Hello,

We sell seasonal decorations to households and small hotels. Many of them want a light in a window or stairwell where there is no socket, and a trailing cable spoils the look. Please design a hanging star lamp: a solid star with many slim points, lit from inside, that looks right from every side. We expect to sell 20,000 a year.

The star should measure 450 to 650 mm across at its widest. It hangs from the customer's own hook, which may be up to 8 mm thick. The highest tip must hang at least 200 mm below the hook, so that the points clear the ceiling as the star turns. Hook to lowest tip may be 900 mm at most. Many of these hooks are only stuck on, so the lamp may weigh 250 g at most, ready to use. People will knock it and tug at it, so whatever it hangs by must hold 10 N.

It runs on common household cells, and one set must last at least eight evenings of six hours. The user can leave it on, or let it light itself for about six hours at the same time every day. The light is warm white, 3000 K or lower, and no side of the star may look dark. Cells are changed by hand, without tools. It is for dry rooms only, IP20.

After the season it goes back in its carton, which may be 80 mm deep at most, and it must open again next year.

Our works cost should stay under 6 euros without cells. We have cutting and creasing presses, printing, sewing, a wood shop and benches for hand assembly. We buy regularly from moulders, metal pressers, wire benders, glass and ceramics works, foundries, weavers and electronics assemblers.

Kind regards

---

## What the hook and the carton ask

Three limits pull against each other: a star at least 450 mm across, 250 g with its cells, and a carton 80 mm deep. The body must therefore be very light and must fold. The loads are small. The lamp weighs about 2 N, and the worst case is the 10 N tug. Eight evenings of six hours is 48 hours of light per set.

## A star that folds

| Body | At the brief's limits | Verdict |
|---|---|---|
| Moulded plastic shell, 0.8 mm | At 450 mm across it has about 0.32 m² of skin: 0.32 m² x 0.8 mm x 0.9 g/cm³ = 230 g, plus 69 g of cells | Too heavy, and does not fold |
| 18 separate card points, glued together | Light, but 18 blanks and 12 more glued joints per star | More handwork than six blanks |
| Six card segments of three points each | About 0.48 m² at 200 g/m² = 96 g before tabs, at 550 mm across | Chosen |

The star has 18 points round an axis drawn leaning 15 degrees. Each 60 degree segment has one middle point, standing straight out, and a side point toward each end of the axis. The middle tips are about 550 mm apart. All facets are triangles, so the closed shell braces itself.

Each segment flattens on its own middle plane, and the star folds like a fan about the line through its two poles. Five seams are glued from pole to pole. The sixth, at the top, stays free and is tied shut with a bow. Opening it gives access to the light and lets the star fold.

The base tabs are 10 mm wide. At the poles their ends are cut back over 25 mm, because they swing toward the folding line as the star closes up.

## Eight evenings from one set

A white LED needs about 3 V. Two cells give 3.0 V when new and less after that, so without a converter the light would dim early. Three cells give 4.5 V and need only a resistor. At 0.17 W the current is 0.17 / 4.5 = 38 mA.

| Cells | Running time | Verdict |
|---|---|---|
| 3 AAA, about 1.1 Ah | 1100 / 38 = 29 h | Fails |
| 3 AA, about 2.4 Ah | 2400 / 38 = 63 h | Chosen, rated 60 h |

A three-position switch gives on, off and timer. The timer chip is bought programmed for 6 hours in 24.

## No dark side

The cells sit in the middle of the star and cast a shadow. A lamp on one face of their box would leave the far half dark. Instead, a bought string of ten 2700 K LEDs, 20 mm apart, runs round the box's two sides and foot. Five moulded cleats hold it there, so its wires do not flex when the cells are changed.

## Who carries what

The light could hang from the card, but then the cells' weight would pull on the paper all season. Instead the ribbon carries the box directly, by a cord through a notch in the top seam. The card hangs from the ribbon by the two closing cords. One of these is sewn to the ribbon, so the star stays up when the bow is untied.

Each closing cord passes a 3 mm hole and ends in a 5 mm knot behind a card patch 40 mm across. If one hole takes the whole 10 N, the shear round it through card and patch is 10 / (π x 3 x 0.75) = 1.4 MPa. The card alone would see three times that.

The ribbon is 25 mm wide and narrows to 10 mm at the cords, which leaves room for the bow beside it. Its stress there is 10 / (10 x 0.3) = 3.3 MPa. The top loop is 10 mm wide inside, for hooks up to 8 mm.

## The box in the core

Three AA cells lie side by side at 16 mm pitch, with the timer board in a room at the head. The box is 16.5 mm deep, or 18 mm with its lid, and it enters the star edge on. The switch lever comes out through the floor.

Rigid contact plates press into slots, and separate coil springs supply the force. The spring rate is 70,000 x 0.5⁴ / (8 x 4.3³ x 5) = 1.4 N/mm. From 9.5 mm free to 6 mm fitted that gives about 5 N.

The lid snaps on with two hooks, so no tool is needed. A screwed cover keeps fingers off the board while cells are changed.

## Materials and processes at 20,000 a year

| Piece | Material | Process, and what it asks of the shape |
|---|---|---|
| Segments (4 plain, 2 closing) | White card, 0.25 mm | Steel-rule die, folded and glued by hand: straight creases, tips trimmed by 8 mm where the creases run together |
| Patches | Card, 0.5 mm | Steel-rule die |
| Ribbon | Woven tape with metallic thread | Hot-cut and sewn: long laps at both loops |
| Box, lid, board cover | Clear PP | Injection moulded in two-plate tools: draft, and every undercut reachable along the opening direction |
| Contacts | DC01 steel, 0.4 mm, nickel plated | Progressive die |
| Springs | Stainless steel 304 | Coiled |
| Timer board | FR4, 1 mm | Etched, parts placed by machine; switch and wires soldered through holes |
| Cords, screws, switch, LED string, cells | Bought | Room and openings to suit |

The cost aim decides two things here: one blank per segment, and moulds without slides. The box's ledges are open from below, and the lid's barbs are formed through windows in its top.

## Order of assembly

1. Fold and glue each segment. Glue the patches behind the cord holes.
2. Glue the six segments together, leaving the top seam free.
3. On the bench, solder the switch, the LED string and the two end contacts' wires to the board.
4. Put the board in the box and lay the string in its notch and cleats. Press in the contacts with their springs, then screw on the cover.
5. Fit the cells, try all three switch positions and snap on the lid.
6. Sew the ribbon and its long cord, and tie the box to it.
7. Lower the box edge on through the open seam. Thread and knot the closing cords, and tie the bow.

## Check against the brief

| Target | Verdict |
|---|---|
| 450 to 650 mm across | Met: about 550 mm |
| Highest tip 200 mm below the hook | Met: about 270 mm |
| 900 mm from hook to lowest tip | Met: about 735 mm |
| Hook up to 8 mm | Met: the loop is 10 mm wide inside |
| 250 g | Met: about 200 g with cells |
| Holds 10 N | To be tested: stresses are low, but knots, stitching and bow decide it |
| Eight evenings per set | To be tested: 60 h calculated against 48 h, at constant current. With only a resistor the light fades as the cells run down, so its value must be set by the brightness left at 48 h |
| Steady light, or six hours daily | To be tested with the programmed chip; chip and resistor are not drawn |
| 3000 K or lower | Met: 2700 K |
| No dark side | To be tested: the floor side of the box is estimated to get 1.5 times the light of the lid side |
| Cells changed without tools | To be tested: bow and snap lid need none, but each lid hook may take up to 20 N |
| Dry room, IP20 | Met: openings in the closed box are at most about 2.5 mm wide, against the 12.5 mm probe, and a dry room needs no seals |
| 80 mm carton | To be tested: folded to 10 degrees a segment, the star is still a fan with its middle tips spread over 2 x 275 x sin 25° = 230 mm, so they must be pressed together. If the card allows that, six segments of about 6 mm make 36 mm, and the light about 20 mm more. If not, the 5 mm stopper knots must give way to flatter ones |
| Opens again next year | Not shown: creases and glued tabs must be folded and reopened on samples |
| Under 6 euros | Not costed, so open: part prices and a timed gluing trial are needed before release. Served by die-cut card, one blank per segment, no frame and moulds without slides |

These are the weak spots, and the first two and the last stay open:

- **Tight core.** The core narrows as the star folds, and the room round the light drops to an estimated 0.7 mm. The user has to keep the box centred while opening the seam. If it catches on a sample, the core must be widened.
- **Stiff lid hooks.** They are short, which keeps the box slim but makes the lid firm to open. The strain at their roots, beside the barb windows, must be worked out before the mould is cut; if it is too high, the hooks must be longer.
- **Short cells.** With all play and draft taken up, the shortest standard AA cell gets an estimated 2.5 N of contact force.
- **Stray current.** At the steady setting the timer chip still draws an estimated 1.6 mA at most.
- **Handwork.** Gluing the tabs is the largest manual job in the lamp.

design.py (build123d, millimetres) builds the pieces and their assembly, and ends with product, the parts list, where each made piece names the folder of its shop programs. Its other words: bodies: what moves as one, the first standing still; joins: how the copies of a body hold; joints: a tree, each at 0 in the pose drawn; holds_by: the pair that keeps a setting, or hand, or load; stops: copies that meet at the end of a range; cables: drawn only; order: each copy with the way it comes from, and how far; show: about six seconds of the product at work; stands: false if it is held, hung or bolted down; mounted: what a wall, door or bench holds; flexes: a piece that bends as the hinge; in_place: wound, tied or threaded where it sits; carries: the load of its use; yearly: how many are made in a year; spec: the ratings, loads, sizes and flows of such a product.

FILE: design.py
"""Hanging paper star with 18 points that folds like a fan, lit by an LED string from a battery box with a timer."""
from collections import namedtuple
from math import atan2, copysign, cos, degrees, radians, sin, sqrt, tan

from build123d import *


# Star: x is its axis, the closing seam lies at +z. Corners are (radius, distance along the axis).
SEGMENTS = 6
WEDGE = 360 / SEGMENTS
MIDDLE_APEX = (283, 0)
SIDE_APEX = (146, 230)
POLE = (0, 71)  # where six side points meet
SHOULDER = (58, 39)  # where two middle and two side points meet
GUSSET = (68, 16)  # foot of the middle point's inward fold
CARD = 0.25  # 200 g/m2
CREASE_R = CARD
GLUE = 0.04  # glue line
TIP_CUT = 8  # the blank ends where the creases run together
RELIEF = 1.5  # creases stop short of the base corners
TAB = 10  # base tabs, glued face to face
SLIM_START, SLIM_TAPER = 8, 25  # end of a tab that faces another on the blank
POLE_TAPER = 25  # end of a tab at a pole, which stays off the axis as the star folds
SEAM_TAB, SEAM_START, SEAM_FULL = 8, 25, 60  # long tab: width, and from the apex to its start and its full width
CORD_HOLE, CORD_HOLE_UP = 3, 30
NOTCH = 8  # lets the hanger cord through the seam
PATCH, PATCH_T = 40, 0.5  # spreads the cord's pull over the facet

# Ribbon and cords
RIBBON_W, RIBBON_T = 25, 0.3
RIBBON_L = 420
NECK_W, NECK_L = 10, 45
SLEEVE_R, SLEEVE_LAP = 1.5, 28  # sewn sleeve for the cords
LOOP_R, LOOP_LAP, LOOP_SLOPE = 5, 38, 10  # sewn loop for the hook
CORD = 1.2
STOPPER, HITCH, HITCH_Y = 5, 4.4, -12.5  # stopper knots (on the doubled cord), the bow and its place
TAIL = [(45, 64), (80, 25)]  # x and z of the free ends, by which they are tied

# Cells and contacts
CELL_D, CELL_L = 14.3, 50.3  # AA cell, IEC LR6: the bays take 14.5 x 50.5
PITCH = 16
STRIP, PLATE_H, SLOT_PLAY = 0.4, 10, 0.2
TOOTH, TOOTH_L, TOOTH_Y = 0.4, 2, 2.5  # barbs on a plate's edges, which bite into the ends of its slot
SPRING_D, SPRING_WIRE, SPRING_COILS, SPRING_FREE, SPRING_L = 4.8, 0.5, 5, 9.5, 6
DIMPLE_D, DIMPLE_H = 4, 0.6
COLLAR_D, COLLAR_H = SPRING_D - 2 * SPRING_WIRE - STRIP, 0.8

# Battery box: x across the cells, y along them toward the head, z from the floor to the lid
WALL, OUTER_WALL, DRAFT = 1.5, 1.8, 1
POST_WEB, POST_W, POST_L = 2, 4.4, 1.6
ROOM_W, BAY_L, HEAD_L = 46.8, CELL_L + SPRING_L + DIMPLE_H + 2 * STRIP, 14
BOX_W, BOX_L, BOX_H, BOX_R = ROOM_W + 2 * OUTER_WALL, BAY_L + WALL + HEAD_L + 2 * OUTER_WALL, 16.5, 2
BOX_Y, HEAD_Y, CELL_Z = (HEAD_L + WALL) / 2, BAY_L / 2 + WALL + HEAD_L / 2, WALL + CELL_D / 2  # middles of box, board room and cells
RIB, RIB_L, RIB_H = 1, 36, 6
GAP_X, GAP_W = 20, 3  # gaps in the partition for the plus and minus wires
GROOVE = 1  # in the foot wall, for the solder behind the minus contact
EYE, EYE_Y = 4, BOX_Y + BOX_L / 2 + 2.3
LEDGE, LEDGE_W, LEDGE_Y, LEDGE_Z = 1, 8, 2, 12.5
CLEAT_W, CLEAT_T, CLEAT_GAP, CLEAT_H, CLEAT_Z, CLEAT_PITCH = 4, 1.2, 1.3, 5, 2.8, 50  # hold the LED string on the walls
EXIT_W, EXIT_Y = 1.2, HEAD_Y + 4.5  # open notch for the string's leads

# Lid
SKIRT, SKIRT_H, PLAY = 1.5, 2, 0.25
LIFT = 0.3  # play under the ledges and over the board cover
HOOK_W, HOOK_Z, BARB_W, BARB = 12, 9.3, 6, 0.9  # a hook lets go with 10 to 20 N

# Board, its cover and its leads
BOARD_W, BOARD_L, BOARD_T, BOARD_Z = 45, 13, 1, 6.2
SCREW_X, BOSS_D, PILOT, PILOT_L, SCREW_HOLE = 13.5, 5, 1.75, 5.2, 2.4  # for tapping screws 2.2
COVER_H, COVER_T = BOX_H - LIFT - BOARD_Z - BOARD_T, 1.2
CUP_D, CUP_BORE, CUP_FLOOR = 6.8, 4.8, 1
PAD_Y, WIRE_HOLE, LED_HOLE = -3.5, 1, 0.6
TAG = (PITCH - GAP_X, -3.5)  # solder hole of the plus and minus contacts

# Slide switch SP3T (on, off, timer)
SWITCH_Y, SWITCH_L, SWITCH_W, SWITCH_H = 3.6, 10.6, 4.4, 4.5
LEVER_X, LEVER_Y, LEVER_H, SWITCH_RUN = 2, 1.5, 4, 4
SWITCH_PINS, SWITCH_PEGS, PIN_HOLE, PEG_HOLE = (-3, -1, 1, 3), (-5.1, 5.1), 0.9, 1.5

# LED string, laid round the box's sides and foot so that it lights both faces of the star
LEDS, LED_PITCH, BEAD, STRING_WIRE, STRING_GAP = 10, 20, 3.5, 0.4, 2
STRING_X, STRING_Z, STRING_KNOT = 8.2, CLEAT_Z + (STRING_WIRE + STRING_GAP) / 2, 4

HEIGHT, TURN, LEAN, BOX_DROP = 230.8, 45, 15, 11

Crease = namedtuple("Crease", "axis angle near far")
Panel = namedtuple("Panel", "plane outline parent crease holes", defaults=[()])


def corner(size, turn=0, end=1):
    return Vector(end * size[1], 0, size[0]).rotate(Axis.X, turn)


def facet(a, b, apex):
    """Middle plane of a facet: from the middle of its base edge, y runs to the tip and z outward."""
    return Plane((a + b) / 2, x_dir=b - a, z_dir=(b - a).cross(apex - a))


def crease(face, leaf, a, b, cut_a=RELIEF, cut_b=RELIEF):
    """The fold from one plane to the next along a-b, with the lines on which it leaves and meets them."""
    way = (b - a).normalized()
    angle = degrees(atan2(face.z_dir.cross(leaf.z_dir).dot(way), face.z_dir.dot(leaf.z_dir)))
    radius = copysign(CREASE_R + CARD / 2, angle)
    centre = face.offset(-radius).intersect(leaf.offset(-radius)).position
    ends = [centre + way * (p - centre).dot(way) for p in (a + way * cut_a, b - way * cut_b)]
    return Crease(Axis(ends[0], way), angle, *([p + side.z_dir * radius for p in ends] for side in (face, leaf)))


def tab(leaf, parent, fold, width, taper_a, taper_b):
    a, b = fold.far
    way = fold.axis.direction
    out = way.cross(leaf.z_dir) * width
    return Panel(leaf, [b, a, a + out + way * taper_a, b + out - way * taper_b], parent, fold)


def panels(apex, base, neighbours, creased, slim, pole=None, tied=None, first=0, parent=None):
    """A point's facets, a tab toward each neighbour's apex, and the long tab. A creased edge runs on into its neighbour,
    the tabs at the slim corner and at the pole are cut back, and the tied facet has a free edge, a notch and a hole."""
    edges = list(zip(base, base[1:] + base[:1]))
    faces = [facet(a, b, apex) for a, b in edges]
    under = faces[0].offset(-CARD - GLUE)
    ridges = [crease(face, leaf, b, apex, cut_b=TIP_CUT) for face, leaf, (a, b) in zip(faces, faces[1:] + [under], edges)]
    raw_edge = crease(faces[-1], faces[0], base[0], apex, cut_b=TIP_CUT)
    tapers = {slim: SLIM_TAPER, pole: POLE_TAPER}
    sides, tabs = [], []
    for i, (face, (a, b), neighbour) in enumerate(zip(faces, edges, neighbours)):
        beside = facet(b, a, neighbour)
        if i in creased:
            fold = crease(face, beside, a, b)
        else:
            leaf = Plane(a, x_dir=b - a, z_dir=face.z_dir - beside.z_dir).offset(-(CARD + GLUE) / 2)
            fold = crease(face, leaf, a, b, *[SLIM_START if k == slim else RELIEF for k in (i, i + 1)])
            if i != tied:
                tabs.append(tab(leaf, first + i, fold, TAB, *[tapers.get(k, TAB) for k in (i, i + 1)]))
        before = ridges[i - 1] if i else raw_edge
        root = (first + i - 1, before) if i else (parent, crease(beside, face, b, a) if first else None)
        holes = [(0, NOTCH), (CORD_HOLE_UP, CORD_HOLE)] if i == tied else ()
        sides.append(Panel(face, fold.near + ridges[i].near + before.far[::-1], *root, holes))
    seam = crease(faces[-1], under, base[0], apex, SEAM_TAB, SEAM_START)
    return sides + tabs + [tab(under, first + len(faces) - 1, seam, SEAM_TAB, SEAM_TAB, SEAM_FULL - SEAM_START)]


def segment_panels(closing=False):
    """One blank: a middle point, and a side point creased to each of its ends. It flattens on its middle plane."""
    half, middle = WEDGE / 2, corner(MIDDLE_APEX)
    base = [corner(SHOULDER, half), corner(GUSSET), corner(SHOULDER, -half),
            corner(SHOULDER, -half, -1), corner(GUSSET, 0, -1), corner(SHOULDER, half, -1)]
    back, front = corner(SIDE_APEX), corner(SIDE_APEX, 0, -1)
    neighbours = [back, back, corner(MIDDLE_APEX, -WEDGE), front, front, corner(MIDDLE_APEX, WEDGE)]
    leaves = panels(middle, base, neighbours, creased=(0, 3), slim=3, tied=5 if closing else None)
    for end, parent in ((1, 0), (-1, 3)):
        base = [corner(GUSSET, 0, end), corner(SHOULDER, end * half, end), corner(POLE, 0, end), corner(SHOULDER, -end * half, end)]
        neighbours = [middle, corner(SIDE_APEX, end * WEDGE, end), corner(SIDE_APEX, -end * WEDGE, end), middle]
        leaves += panels(corner(SIDE_APEX, 0, end), base, neighbours, creased=(0,), slim=1 if end < 0 else None, pole=2,
                         first=len(leaves), parent=parent)
    return leaves


def folded(leaves):
    with BuildPart() as card:
        for plane, outline, parent, fold, holes in leaves:
            if fold:
                a, b = fold.near
                with BuildSketch(Plane((a + b) / 2, x_dir=b - a, z_dir=(b - a).cross(leaves[parent].plane.z_dir))):
                    Rectangle((b - a).length, CARD)
                revolve(axis=fold.axis if fold.angle > 0 else -fold.axis, revolution_arc=abs(fold.angle))
            with BuildSketch(plane.offset(-CARD / 2)):
                Polygon(*[tuple(plane.to_local_coords(p))[:2] for p in outline], align=None)
                for up, d in holes:
                    with Locations((0, up)):
                        Circle(d / 2, mode=Mode.SUBTRACT)
            extrude(amount=CARD, dir=plane.z_dir)
    return card.part


def make_segment():
    return folded(segment_panels())


def make_closing_segment():
    return folded(segment_panels(closing=True))


def make_patch():
    with BuildPart() as patch:
        with BuildSketch():
            Circle(PATCH / 2)
            Circle(CORD_HOLE / 2, mode=Mode.SUBTRACT)
        extrude(amount=PATCH_T)
    return patch.part


def loop_run(radius):
    """The slanted length on which a ribbon loop comes back to the ribbon."""
    return ((2 * radius + RIBBON_T) * cos(radians(LOOP_SLOPE)) - RIBBON_T - GLUE) / sin(radians(LOOP_SLOPE))


def make_ribbon():
    with BuildPart() as ribbon:
        with BuildSketch(Plane.XZ):
            with BuildLine():
                Line((0, 0), (0, RIBBON_L))
                for z, hand, radius, lap in ((0, -1, SLEEVE_R, SLEEVE_LAP), (RIBBON_L, 1, LOOP_R, LOOP_LAP)):
                    loop = JernArc((0, z), (0, hand), radius + RIBBON_T / 2, -hand * (180 + LOOP_SLOPE))
                    run = PolarLine(loop @ 1, loop_run(radius), direction=loop % 1)
                    turn = JernArc(run @ 1, run % 1, radius + RIBBON_T / 2, hand * LOOP_SLOPE)
                    PolarLine(turn @ 1, lap, direction=turn % 1)
            trace(line_width=RIBBON_T)
        extrude(amount=RIBBON_W / 2, both=True)
        with BuildSketch(Plane.YZ):
            Polygon((NECK_W / 2, -NECK_W), (RIBBON_W / 2, -NECK_W), (RIBBON_W / 2, NECK_L), (NECK_W / 2, 0), align=None)
            mirror(about=Plane.YZ)
        extrude(amount=RIBBON_W, both=True, mode=Mode.SUBTRACT)
    return ribbon.part


# Places: the star, the cord hole in it, the ribbon, which hangs plumb, and the box
hanging = Pos(0, 0, HEIGHT) * Rot(0, 0, TURN)
star = hanging * Rot(0, -LEAN, 0)
tied_face = facet(corner(SHOULDER), corner(SHOULDER, 0, -1), corner(MIDDLE_APEX, WEDGE / 2))
cord_hole = tied_face.origin + tied_face.y_dir * CORD_HOLE_UP
stitch, notch, eye = (Vector(0, 0, z).rotate(Axis.Y, -LEAN) for z in (cord_hole.Z, SHOULDER[0], SHOULDER[0] - BOX_DROP))
beside_cord = CORD / 2 + GLUE
sleeve = stitch + Vector(beside_cord, 0, sqrt((SLEEVE_R - CORD / 2) ** 2 - beside_cord ** 2))
box = star * Pos(0, 0, SHOULDER[0] - BOX_DROP) * Rot(90, 180, 0) * Pos(0, -EYE_Y - (EYE - CORD) / 2, -BOX_H / 2)
patch_place = Plane(cord_hole, x_dir=tied_face.x_dir, z_dir=-tied_face.z_dir).offset(CARD / 2 + GLUE).location


def make_cord(side):
    """Of the front (1) or back (-1) half: a stopper knot behind the patch, a hitch, and a free end. Knots are balls"""
    stopper = (patch_place * Pos(0, 0, PATCH_T + sqrt(STOPPER ** 2 - CORD_HOLE ** 2) / 2)).position
    stopper, hole = (Vector(0, side * p.Y, p.Z) for p in (stopper, cord_hole))
    hitch = Vector(0, HITCH_Y - side * (HITCH / 2 - 0.1), cord_hole.Z)
    with BuildPart() as cord:
        with BuildLine() as path:
            FilletPolyline(stopper, hole, hitch, *[(x, -side * CORD, z) for x, z in TAIL], radius=CORD)
        with BuildSketch(path.wire() ^ 0):
            Circle(CORD / 2)
        sweep()
        for at, d in ((stopper, STOPPER), (hitch, HITCH)):
            with Locations(at):
                Sphere(d / 2)
    return cord.part


def make_hanger_cord():
    """A knotted loop through the ribbon's sleeve and the box's eye."""
    top = stitch + Vector(2 * beside_cord, 0, 0)
    wide, pair, deep = (Vector(0, y, 0) for y in (NECK_W / 2 + 1.5 * CORD, 0.7 * CORD, BOX_H / 2 + 2.5 * CORD))
    knot, end = (notch + pair + eye + deep) / 2, (notch + pair - eye - deep).normalized()
    with BuildPart() as cord:
        with BuildLine() as path:
            FilletPolyline(knot + end, notch + pair, top + wide, top - wide, notch - pair, eye - deep, eye + deep, knot - end, radius=0.8 * CORD)
        with BuildSketch(path.wire() ^ 0):
            Circle(CORD / 2)
        sweep()
        with Locations(knot):
            Sphere(HITCH / 2)
    return cord.part


def box_half_width(z):
    return BOX_W / 2 + z * tan(radians(DRAFT))


def plate_width(bays):
    return bays * PITCH - POST_WEB - SLOT_PLAY


def cleat_places():
    """On the outside of both sides and of the foot, x pointing outward."""
    out = box_half_width(CLEAT_Z)
    sides = [Pos(0, LEDGE_Y + k * CLEAT_PITCH / 2) * Rot(0, 0, turn) for k in (1, -1) for turn in (0, 180)]
    return [place * Pos(out, 0, CLEAT_Z) for place in (*sides, Pos(0, BOX_Y - (BOX_L - BOX_W) / 2) * Rot(0, 0, -90))]


def core_blades():
    """Room above the cleats, through which the mould forms them, and the notch for the leads."""
    depth = BOX_H - CLEAT_Z
    flare = 2 * depth * tan(radians(DRAFT))
    with BuildPart() as blades:
        with BuildSketch(*[place * Pos(0, 0, depth) for place in cleat_places()]), Locations((CLEAT_W / 2 - 0.1, 0)):
            Rectangle(CLEAT_W + flare, CLEAT_W + 2 * CLEAT_T + flare)
        extrude(amount=-depth, taper=DRAFT)
        with BuildSketch(Plane.XY.offset(BOX_H)), Locations((BOX_W / 2, EXIT_Y)):
            Rectangle(3 * OUTER_WALL, EXIT_W + flare)
        extrude(amount=-depth, taper=DRAFT)
    return blades.part


def make_box():
    slope = tan(radians(DRAFT))
    flare, depth = 2 * BOX_H * slope, BOX_H - WALL
    top, floor = Plane.XY.offset(BOX_H), Plane.XY.offset(WALL)
    with BuildPart() as case:
        with BuildSketch(top):  # body, and the eye at its head
            with Locations((0, BOX_Y)):
                RectangleRounded(BOX_W + flare, BOX_L + flare, BOX_R)
        extrude(amount=-BOX_H, taper=DRAFT)
        fillet(case.edges().group_by(Axis.Z)[0], 1)
        with BuildSketch(top):
            with Locations((0, EYE_Y - WALL / 2)):
                RectangleRounded(EYE + 2 * WALL, EYE + 3 * WALL, EYE / 2 + 1)
        extrude(amount=-BOX_H, taper=DRAFT / 2)
        with BuildSketch():
            with Locations((0, EYE_Y)):
                Circle(EYE / 2)
        extrude(amount=BOX_H, taper=DRAFT / 2, mode=Mode.SUBTRACT)
        for y, length in ((0, BAY_L), (HEAD_Y, HEAD_L)):  # cell bay and board room
            with BuildSketch(top):
                with Locations((0, y)):
                    Rectangle(ROOM_W + 2 * depth * slope, length + 2 * depth * slope)
            extrude(amount=-depth, taper=DRAFT, mode=Mode.SUBTRACT)
            fillet(case.edges(Select.LAST).filter_by_position(Axis.Z, 0, BOX_H - WALL), WALL / 3)
        with BuildSketch(floor):  # ribs between the cells
            with GridLocations(PITCH, 0, 2, 1):
                Rectangle(RIB, RIB_L)
        extrude(amount=RIB_H, taper=DRAFT / 2)
        for end in (1, -1):  # slotted posts hold a bridge and a single contact at each end
            with BuildSketch(floor), Locations((0, end * (BAY_L - POST_L + WALL / 2) / 2)):
                with Locations((-end * PITCH / 2, 0)):
                    Rectangle(POST_W, POST_L + WALL / 2)
                with GridLocations(3 * PITCH - POST_W / 2, 0, 2, 1):
                    Rectangle(POST_W / 2, POST_L + WALL / 2)
            extrude(amount=CELL_Z + PLATE_H / 2 - WALL, taper=DRAFT / 2)
            with BuildSketch(Plane.XY.offset(CELL_Z + PLATE_H / 2)):
                for x, bays in ((PITCH / 2, 2), (-PITCH, 1)):
                    with Locations((end * x, end * (BAY_L - STRIP - SLOT_PLAY) / 2)):
                        Rectangle(plate_width(bays) + SLOT_PLAY + PLATE_H * slope, STRIP + SLOT_PLAY + PLATE_H * slope)
            extrude(amount=-PLATE_H, taper=DRAFT / 2, mode=Mode.SUBTRACT)
        with BuildSketch(top):  # gaps in the partition
            with Locations((0, (BAY_L + WALL) / 2)), GridLocations(2 * GAP_X, 0, 2, 1):
                Rectangle(GAP_W, WALL + 1)
        extrude(amount=-depth, taper=DRAFT, mode=Mode.SUBTRACT)
        with BuildSketch(top), Locations((GAP_X, -BAY_L / 2)):  # groove behind the minus contact's solder hole
            Rectangle(GAP_W, 2 * (GROOVE + depth * slope))
        extrude(amount=WALL + 1 - BOX_H, taper=DRAFT, mode=Mode.SUBTRACT)
        with BuildSketch(floor), Locations((0, HEAD_Y)), GridLocations(2 * SCREW_X, 0, 2, 1):  # screw bosses
            Circle(BOSS_D / 2)
        extrude(amount=BOARD_Z - WALL, taper=DRAFT)
        with BuildSketch(Plane.XY.offset(BOARD_Z)), Locations((0, HEAD_Y)), GridLocations(2 * SCREW_X, 0, 2, 1):
            Circle(PILOT / 2)
        extrude(amount=-PILOT_L, taper=DRAFT / 2, mode=Mode.SUBTRACT)
        with BuildSketch(), Locations((0, HEAD_Y + SWITCH_Y)):  # slot for the switch lever
            RectangleRounded(LEVER_X + SWITCH_RUN + 1, LEVER_Y + 1, 0.4)
        extrude(amount=WALL, mode=Mode.SUBTRACT)
        with BuildSketch(), Locations((0, LEDGE_Y)), GridLocations(BOX_W + 2 * LEDGE, 0, 2, 1):  # recesses under the lid's ledges
            Rectangle(4 * LEDGE, LEDGE_W)
        extrude(amount=LEDGE_Z, taper=DRAFT, mode=Mode.SUBTRACT)
        add(core_blades(), mode=Mode.SUBTRACT)
        with BuildSketch(*cleat_places()), Locations((CLEAT_GAP / 2, 0)):  # cleats: a foot and a finger
            Rectangle(CLEAT_GAP + 2 * CLEAT_T, CLEAT_W)
        extrude(amount=-WALL, taper=DRAFT)
        with BuildSketch(*cleat_places()), Locations((CLEAT_GAP + CLEAT_T / 2, 0)):
            Rectangle(CLEAT_T, CLEAT_W)
        extrude(amount=CLEAT_H, taper=DRAFT)
    return case.part


BARB_TIP, BARB_ROOT, BARB_Z = box_half_width(LEDGE_Z) - BARB, box_half_width(2 * BOX_H - HOOK_Z) + PLAY, LEDGE_Z - LIFT


def barb_windows():
    """Room above the barbs, through which the mould forms them."""
    with BuildPart() as windows:
        with BuildSketch(Plane.XZ.offset(-LEDGE_Y)):
            Polygon((BARB_TIP, BARB_Z), (BARB_ROOT, BARB_Z), (BARB_ROOT + 0.15, BOX_H + WALL), (BARB_TIP - LEDGE, BOX_H + WALL), align=None)
            mirror(about=Plane.YZ)
        extrude(amount=BARB_W / 2, both=True)
    return windows.part


def make_lid():
    inside_w = 2 * (box_half_width(BOX_H) + PLAY)
    inside_l = inside_w + BOX_L - BOX_W
    under = Plane.XY.offset(BOX_H)
    with BuildPart() as lid:
        with BuildSketch(under) as outline, Locations((0, BOX_Y)):
            RectangleRounded(inside_w + 2 * SKIRT, inside_l + 2 * SKIRT, BOX_R + SKIRT)
        extrude(amount=WALL, taper=DRAFT)
        fillet(lid.edges().group_by(Axis.Z)[-1], 0.6)
        extrude(outline.sketch, amount=-SKIRT_H, taper=DRAFT)
        with BuildSketch(under), Locations((0, BOX_Y)):  # skirt, open for the eye
            RectangleRounded(inside_w, inside_l, BOX_R)
            with Locations((0, BOX_L / 2)):
                Rectangle(EYE + 2 * WALL + 1, 2 * EYE)
        extrude(amount=-SKIRT_H, mode=Mode.SUBTRACT)
        with BuildSketch(under), Locations((0, LEDGE_Y)), GridLocations(inside_w + SKIRT, 0, 2, 1):  # hooks
            Rectangle(SKIRT, HOOK_W)
        extrude(amount=HOOK_Z - BOX_H, taper=DRAFT)
        with BuildSketch(Plane.XZ.offset(-LEDGE_Y)):  # barbs with a 30 degree lead-in; a thumbnail lifts them off their ledges
            crest = HOOK_Z + (BARB_ROOT - BARB_TIP) / tan(radians(30))
            Polygon((BARB_ROOT, HOOK_Z), (BARB_ROOT, BARB_Z), (BARB_TIP, BARB_Z), (BARB_TIP, crest), align=None)
            mirror(about=Plane.YZ)
        extrude(amount=BARB_W / 2, both=True)
        add(barb_windows(), mode=Mode.SUBTRACT)
    return lid.part


def make_cover():
    with BuildPart() as cover:
        with BuildSketch(Plane.XY.offset(COVER_H - COVER_T)):
            RectangleRounded(ROOM_W, HEAD_L, 1)
        extrude(amount=COVER_T, taper=DRAFT)
        with BuildSketch(Plane.XY.offset(COVER_H - COVER_T)), GridLocations(2 * SCREW_X, 0, 2, 1):  # cups that clamp the board
            Circle(CUP_D / 2)
        extrude(amount=COVER_T - COVER_H, taper=DRAFT)
        fillet(cover.faces().filter_by(Plane.XY).sort_by(Axis.Z)[-2].inner_wires().edges(), COVER_T / 3)
        with BuildSketch(Plane.XY.offset(COVER_H)), GridLocations(2 * SCREW_X, 0, 2, 1):
            Circle(CUP_BORE / 2)
        extrude(amount=CUP_FLOOR - COVER_H, taper=DRAFT, mode=Mode.SUBTRACT)
        with GridLocations(2 * SCREW_X, 0, 2, 1):
            Hole(SCREW_HOLE / 2)
    return cover.part

def contact(bays, dimple_x=None, collar_x=None):
    """A plate with a dimple for a cell's plus pip, or a collar that is flared in a spring's first coil, or both. A single one takes a wire."""
    with BuildPart() as plate:
        with BuildSketch():
            RectangleRounded(plate_width(bays), PLATE_H, STRIP)
            with GridLocations(plate_width(bays), 2 * TOOTH_Y, 2, 2):
                Polygon((TOOTH, 0), (0, TOOTH_L / 2), (-TOOTH, 0), (0, -TOOTH_L / 2), align=None)
        extrude(amount=STRIP)
        if dimple_x is not None:
            for z, mode in ((STRIP, Mode.ADD), (0, Mode.SUBTRACT)):
                with Locations((dimple_x, 0, z + DIMPLE_H / 2)):
                    Cone(DIMPLE_D / 2 + DIMPLE_H, DIMPLE_D / 2, DIMPLE_H, mode=mode)
        if collar_x is not None:
            with Locations((collar_x, 0, STRIP + COLLAR_H / 2)):
                Cylinder((COLLAR_D + STRIP) / 2, COLLAR_H)
                Hole(COLLAR_D / 2)
        if bays == 1:
            with Locations(TAG):
                Hole(WIRE_HOLE / 2)
    return plate.part


def make_bridge_contact():
    return contact(2, dimple_x=-PITCH / 2, collar_x=PITCH / 2)


def make_minus_contact():
    return contact(1, collar_x=0)


def make_plus_contact():
    return contact(1, dimple_x=0)


def make_spring():
    with BuildPart() as spring:
        with BuildSketch():
            Circle(SPRING_D / 2)
            Circle(SPRING_D / 2 - SPRING_WIRE, mode=Mode.SUBTRACT)
        extrude(amount=SPRING_L)
    return spring.part


def make_board():
    holes = [((x, SWITCH_Y), PIN_HOLE) for x in SWITCH_PINS] + [((x, SWITCH_Y), PEG_HOLE) for x in SWITCH_PEGS]
    holes += [((side * SCREW_X, 0), SCREW_HOLE) for side in (1, -1)]
    holes += [((STRING_X, SWITCH_Y + side * STRING_GAP / 2), LED_HOLE) for side in (1, -1)]
    holes += [((side * GAP_X, PAD_Y), WIRE_HOLE) for side in (1, -1)]
    with BuildPart() as board:
        with BuildSketch():
            Rectangle(BOARD_W, BOARD_L)
            for at, d in holes:
                with Locations(at):
                    Circle(d / 2, mode=Mode.SUBTRACT)
        extrude(amount=BOARD_T)
    return board.part


def make_switch_body():
    with BuildPart() as body:
        with Locations((0, 0, SWITCH_H / 2)):
            Box(SWITCH_L - 0.4, SWITCH_W - 0.4, SWITCH_H)
            with Locations((0, 0, 0.4)):
                Box(SWITCH_L, SWITCH_W, SWITCH_H - 0.8)  # steel frame
        with Locations((0, 0, SWITCH_H)):
            Box(LEVER_X + SWITCH_RUN + 0.2, LEVER_Y + 0.2, 2, mode=Mode.SUBTRACT)
        with Locations(*[(x, 0, -1.2) for x in SWITCH_PINS]):
            Box(0.6, 0.4, 4)
        with Locations(*[(x, 0, -1) for x in SWITCH_PEGS]):
            Box(0.3, 1.1, 4)
    return body.part


def make_switch_lever():
    with BuildPart() as lever, Locations((-SWITCH_RUN / 2, 0, SWITCH_H - 0.95)):
        Box(LEVER_X, LEVER_Y, LEVER_H + 0.95, align=(Align.CENTER, Align.CENTER, Align.MIN))
    return lever.part


def round_box(off, z, end_y):
    """Corners of a course down one side of the box, along its foot and up the other side, so far outside its rim."""
    x = box_half_width(BOX_H) + off
    foot = BOX_Y - (BOX_L - BOX_W) / 2 - x
    return [(x, EXIT_Y, z), (x, foot, z), (-x, foot, z), (-x, end_y, z)]


def make_led_string():
    """Two lacquered wires with LEDs in resin beads on them, and a knot inside the box's wall. The last bead stops against its cleat."""
    course = Wire(FilletPolyline(*round_box(BEAD / 2, STRING_Z, EXIT_Y), radius=BOX_R + BEAD / 2).edges())
    beads = [course @ (0.5 + (k - (LEDS - 1) / 2) * LED_PITCH / course.length) for k in range(LEDS)]
    knot = Vector((ROOM_W - STRING_KNOT) / 2, EXIT_Y, STRING_Z)
    with BuildPart() as string:
        for off in (-STRING_GAP / 2, STRING_GAP / 2):
            y, z = HEAD_Y + SWITCH_Y + off, STRING_Z + off
            with BuildLine() as path:
                FilletPolyline((STRING_X, y, BOARD_Z + BOARD_T + 1), (STRING_X, y, z), (knot.X, EXIT_Y, z),
                               *round_box(1.5 * STRING_WIRE, z, beads[0].Y), radius=1)
            with BuildSketch(path.wire() ^ 0):
                Circle(STRING_WIRE / 2)
            sweep()
        with Locations(*beads):
            Sphere(BEAD / 2)
        with Locations(knot):
            Sphere(STRING_KNOT / 2)
    return string.part


def make_cell():
    with BuildPart() as cell:
        Cylinder(CELL_D / 2, CELL_L - 1.2, align=(Align.CENTER, Align.CENTER, Align.MIN))
        chamfer(cell.edges().filter_by(GeomType.CIRCLE), 0.4)
        Cylinder(2.55, CELL_L, align=(Align.CENTER, Align.CENTER, Align.MIN))
    return cell.part


def make_screw():
    with BuildPart() as screw:
        Cylinder(2.1, 1.8, align=(Align.CENTER, Align.CENTER, Align.MIN))
        fillet(screw.edges().sort_by(Axis.Z)[-1], 0.7)
        Cylinder(1.1, 6.5, align=(Align.CENTER, Align.CENTER, Align.MAX))
    return screw.part


def wedge(k):
    return star * Rot((k + 0.5) * WEDGE, 0, 0)


def end_wall(end, x, flip=0):
    """On the bay's head (1) or foot (-1) wall, facing the cells."""
    return box * Pos(x, end * BAY_L / 2, CELL_Z) * Rot(0, 0, 90 - 90 * end) * Rot(90, 0, flip)


about = Rot(0, 0, 180)
board_place = box * Pos(0, HEAD_Y, BOARD_Z)
switch_place = board_place * Pos(0, SWITCH_Y) * Rot(0, 180, 0)
minus_ends = [end_wall(end, x) * Pos(0, 0, STRIP) for end, x in ((-1, -PITCH), (1, 0), (-1, PITCH))]

if __name__ == "__main__":
    segment, closing = make_segment(), make_closing_segment()
    patch, bridge, spring, cell, screw = make_patch(), make_bridge_contact(), make_spring(), make_cell(), make_screw()
    assembly = Compound(children=[
        wedge(0) * about * closing,  # Closing segment-1
        *[wedge(k) * segment for k in range(1, SEGMENTS - 1)],  # Segment
        wedge(SEGMENTS - 1) * closing,  # Closing segment-2
        *[star * end * patch_place * patch for end in (Location(), about)],  # Patch
        star * make_cord(1),  # Short cord-1
        star * make_cord(-1),  # Long cord-1
        hanging * Pos(sleeve) * Pos(-SLEEVE_R - RIBBON_T / 2, 0) * make_ribbon(),  # Ribbon-1
        hanging * make_hanger_cord(),  # Hanger cord-1
        box * make_box(),  # Battery box-1
        box * make_lid(),  # Lid-1
        board_place * Pos(0, 0, BOARD_T) * make_cover(),  # Board cover-1
        *[board_place * Pos(x, 0, BOARD_T + CUP_FLOOR) * screw for x in (-SCREW_X, SCREW_X)],  # Screw
        board_place * make_board(),  # Timer board-1
        switch_place * make_switch_body(),  # Switch body-1
        switch_place * make_switch_lever(),  # Switch lever-1
        end_wall(-1, -PITCH / 2) * bridge,  # Bridge contact-1
        end_wall(1, PITCH / 2, 180) * bridge,  # Bridge contact-2
        end_wall(1, -PITCH) * make_plus_contact(),  # Plus contact-1
        end_wall(-1, PITCH) * make_minus_contact(),  # Minus contact-1
        *[place * spring for place in minus_ends],  # Spring
        *[place * Pos(0, 0, SPRING_L) * cell for place in minus_ends],  # Cell
        box * make_led_string(),  # LED string-1
    ])


def at(place, *point):
    return list((place * Pos(*point)).position)


def way(place, *direction):
    return list((place * Pos(*direction)).position - place.position)


FAN = ["Closing segment-1", *[f"Segment-{k}" for k in range(1, SEGMENTS - 1)], "Closing segment-2"]
FOLDS = [f"fold {k}" for k in range(1, SEGMENTS)]
PACKED = 10  # degrees that a segment still takes when packed flat, 6 mm thick: the stopper knots then meet the opposite facets
LID_SIDE = way(box, 0, 0, 1)
SWITCH = "slide switch SP3T, 3 positions, 10.6 x 4.4, 2 mm travel, lever 4"
PAPER = {"material": "card", "finish": "white paper"}
CLEAR = {"material": "PP", "finish": "clear"}
PLATED = {"material": "steel DC01", "finish": "nickel"}
TWINE = {"bought": "cotton cord 1.2 mm", "material": "cotton", "finish": "#d8c8b0 fabric", "grams": 0.1}


def sprung(contact_name, spring_name, place):
    """Steps that crimp a spring on its contact and push both into the box."""
    return [{"group": contact_name.lower(), "steps": [{"put": [contact_name]}, {"put": [spring_name], "from": way(place, 0, 0, 1), "travel": 10}]},
            {"put": ["@" + contact_name.lower()], "from": LID_SIDE, "travel": 20}]


def patched(k, patch_name, place):
    """Steps that glue a patch in a closing segment, and that segment to the star."""
    return [{"group": FAN[k].lower(), "steps": [{"put": [FAN[k]]}, {"put": [patch_name], "from": way(place * patch_place, 0, 0, 1), "travel": 10}]},
            {"put": ["@" + FAN[k].lower()], "from": way(wedge(k), 0, 0, 1), "travel": 60}]


product = {
    "name": "Hanging paper star lamp",
    "yearly": 20000,
    "pieces": {
        "Segment": {"folder": "segment", **PAPER},
        "Closing segment": {"folder": "closing_segment", **PAPER},
        "Patch": {"folder": "patch", **PAPER},
        "Ribbon": {"folder": "ribbon", "material": "fabric", "finish": "#aeaca8 fabric"},  # woven tape with a metallic thread
        "Battery box": {"folder": "battery_box", **CLEAR},
        "Lid": {"folder": "lid", **CLEAR},
        "Board cover": {"folder": "board_cover", **CLEAR},
        "Bridge contact": {"folder": "bridge_contact", **PLATED},
        "Plus contact": {"folder": "plus_contact", **PLATED},
        "Minus contact": {"folder": "minus_contact", **PLATED},
        "Spring": {"folder": "spring", "material": "stainless steel 304", "finish": "nickel"},
        "Timer board": {"folder": "timer_board", "material": "FR4", "finish": "green"},
        "Short cord": TWINE,
        "Long cord": TWINE,
        "Hanger cord": TWINE,
        "Screw": {"bought": "TAPPING 2.2x6.5"},
        "Cell": {"bought": "CELL AA", "grams": 23},
        "Switch body": {"bought": SWITCH, "material": "zinc steel", "finish": "zinc steel", "grams": 0.46},
        "Switch lever": {"bought": SWITCH, "material": "pom", "finish": "black plastic", "grams": 0.04},
        "LED string": {"bought": "LED wire string, 10 warm white LEDs 2700 K, 3 V 0.12 W", "material": "copper wire, resin", "finish": "clear", "grams": 1},
    },
    "bodies": {"segment 6": [], **{f"segment {k + 1}": [FAN[k]] for k in range(1, SEGMENTS - 1)},
               "segment 1": [FAN[0], "Patch-1", "Short cord-1"], "lever": ["Switch lever-1"]},
    "joins": [
        # A segment's long tabs and gusset tabs are glued too, and the ribbon's loops are sewn: joins within one piece, not listed
        *[[one, other, "glue"] for one, other in zip(FAN, FAN[1:])],  # five seams, each from pole to pole
        ["Patch-1", FAN[0], "glue"], ["Patch-2", FAN[-1], "glue"],
        # A stopper knot bears on each patch. The long cord is bar-tacked in the ribbon's sleeve, so the star stays on the ribbon when untied
        ["Short cord-1", "Patch-1", "tie"], ["Long cord-1", "Patch-2", "tie"], ["Long cord-1", "Ribbon-1", "sew"],
        ["Hanger cord-1", "Ribbon-1", "tie"], ["Hanger cord-1", "Battery box-1", "tie"],
        ["LED string-1", "Battery box-1", "tie"],  # wound taut round the box, in its cleats
        ["Lid-1", "Battery box-1", "snap"],
        # The plates' barbs bite into the ends of their slots
        *[[name, "Battery box-1", "press"] for name in ("Bridge contact-1", "Bridge contact-2", "Plus contact-1", "Minus contact-1")],
        # Each collar is flared over its spring's first coil; it is drawn straight
        ["Spring-1", "Bridge contact-1", "crimp"], ["Spring-2", "Bridge contact-2", "crimp"], ["Spring-3", "Minus contact-1", "crimp"],
        *[[name, "Timer board-1", "solder"] for name in ("Switch body-1", "LED string-1")],
    ],
    "joints": [
        # Untied, the star folds like a fan about the line through its poles: all segments flatten alike on their creases, and with
        # the box lifted out it packs flat. As it folds its core narrows and its poles draw apart; the segments are drawn full
        *[{"name": FOLDS[k], "type": "hinge", "on": f"segment {k + 2}", "moves": f"segment {k + 1}", "at": at(star, 0, 0, 0), "axis": way(star, 1, 0, 0),
           "range": [0, WEDGE - PACKED], "flexes": FAN[k], "holds_by": ["Short cord-1", "Long cord-1"]} for k in reversed(range(SEGMENTS - 1))],
        # 0 is on, the middle off, the far end timer
        {"name": "switch", "type": "slide", "on": "segment 6", "moves": "lever", "at": at(switch_place, 0, 0, SWITCH_H),
         "axis": way(switch_place, 1, 0, 0), "range": [0, SWITCH_RUN]},
    ],
    "stops": [{"joint": FOLDS[0], "at": 0, "between": [FAN[0], FAN[-1]]}],  # the top seam meets, and stops all five folds
    "cables": [
        {"d": 0.9, "finish": "red plastic", "through": [  # plus wire, with a loop of slack under the board
            ["segment 6", at(box, -GAP_X, BAY_L / 2, CELL_Z + TAG[1]), way(box, 0, 1, 0)],
            ["segment 6", at(box, 2 - GAP_X, HEAD_Y, WALL + 1), way(box, 0, 1, 0)],
            ["segment 6", at(box, -GAP_X, HEAD_Y + SWITCH_Y, WALL + 1), way(box, -1, 0, 0)],
            ["segment 6", at(box, -2 - GAP_X, HEAD_Y, WALL + 1), way(box, 0, -1, 0)],
            ["segment 6", at(board_place, -GAP_X, PAD_Y, 0), LID_SIDE]]},
        {"d": 0.9, "finish": "black plastic", "through": [  # minus wire, along the floor beside the last cell
            ["segment 6", at(box, GAP_X, STRIP - BAY_L / 2, CELL_Z + TAG[1]), way(box, 0, 1, 0)],
            ["segment 6", at(box, GAP_X + 1, SPRING_L - BAY_L / 2, WALL + 0.5), way(box, 0, 1, 0)],
            ["segment 6", at(box, GAP_X + 0.7, BAY_L / 2 + WALL, WALL + 0.5), way(box, 0, 1, 0)],
            ["segment 6", at(board_place, GAP_X, PAD_Y, 0), LID_SIDE]]}],
    # All soldering is done on the bench: the plus and minus contacts hang on the board by their wires, and go into the box right after it
    "order": [
        *[{"put": [FAN[k]], "from": way(wedge(k), 0, 0, 1), "travel": 60} for k in range(1, SEGMENTS - 1)],
        {"group": "light", "steps": [
            {"put": ["Battery box-1"]},
            {"group": "board", "steps": [{"put": ["Timer board-1"]},
                                         {"put": ["Switch body-1", "Switch lever-1"], "from": way(box, 0, 0, -1), "travel": 10},
                                         {"put": ["LED string-1"], "from": way(box, 0, 0, -1), "travel": 10}]},
            {"put": ["@board"], "from": LID_SIDE, "travel": 25},
            {"put": ["Plus contact-1"], "from": LID_SIDE, "travel": 20},
            *sprung("Minus contact-1", "Spring-3", minus_ends[2]),
            *sprung("Bridge contact-1", "Spring-1", minus_ends[0]),
            *sprung("Bridge contact-2", "Spring-2", minus_ends[1]),
            {"put": ["Board cover-1"], "from": LID_SIDE, "travel": 15},
            {"put": ["Screw-1", "Screw-2"], "from": LID_SIDE, "travel": 20},
            {"put": ["Cell-1", "Cell-2", "Cell-3"], "from": LID_SIDE, "travel": 20},
            {"put": ["Lid-1"], "from": LID_SIDE, "travel": 20},
            {"put": ["Ribbon-1"], "from": [0, 0, 1], "travel": 50},
            {"put": ["Hanger cord-1"], "in_place": "tied"}]},
        # The maker glues all six segments first, and lowers the light edge on through the opened top seam
        {"put": ["@light"], "from": way(star, 0, 0, 1), "travel": 130},
        *patched(SEGMENTS - 1, "Patch-2", star * about),
        *patched(0, "Patch-1", star),
        {"put": ["Long cord-1"], "in_place": "tied"},  # already sewn to the ribbon; threaded through its hole and knotted
        {"put": ["Short cord-1"], "in_place": "tied"},
    ],
    "show": [
        {"light": True, "seconds": 1.2},
        {"move": dict.fromkeys(FOLDS, WEDGE / 2), "seconds": 1.3},
        {"move": {"switch": SWITCH_RUN / 2}, "seconds": 0.3},
        {"light": False, "seconds": 0.5},
        {"move": {"switch": SWITCH_RUN}, "seconds": 0.3},
        {"light": True, "seconds": 0.6},
        {"move": dict.fromkeys(FOLDS, 0), "seconds": 1.3},
        {"light": True, "seconds": 0.8},
    ],
    "carries": [{"on": ["Battery box-1"], "newtons": 10}],
    "stands": False,
    "mounted": ["Ribbon-1"],
    "spec": {"grams": 200, "volts": 4.5, "watts": 0.17, "ip": 20, "run_hours": 60},
}
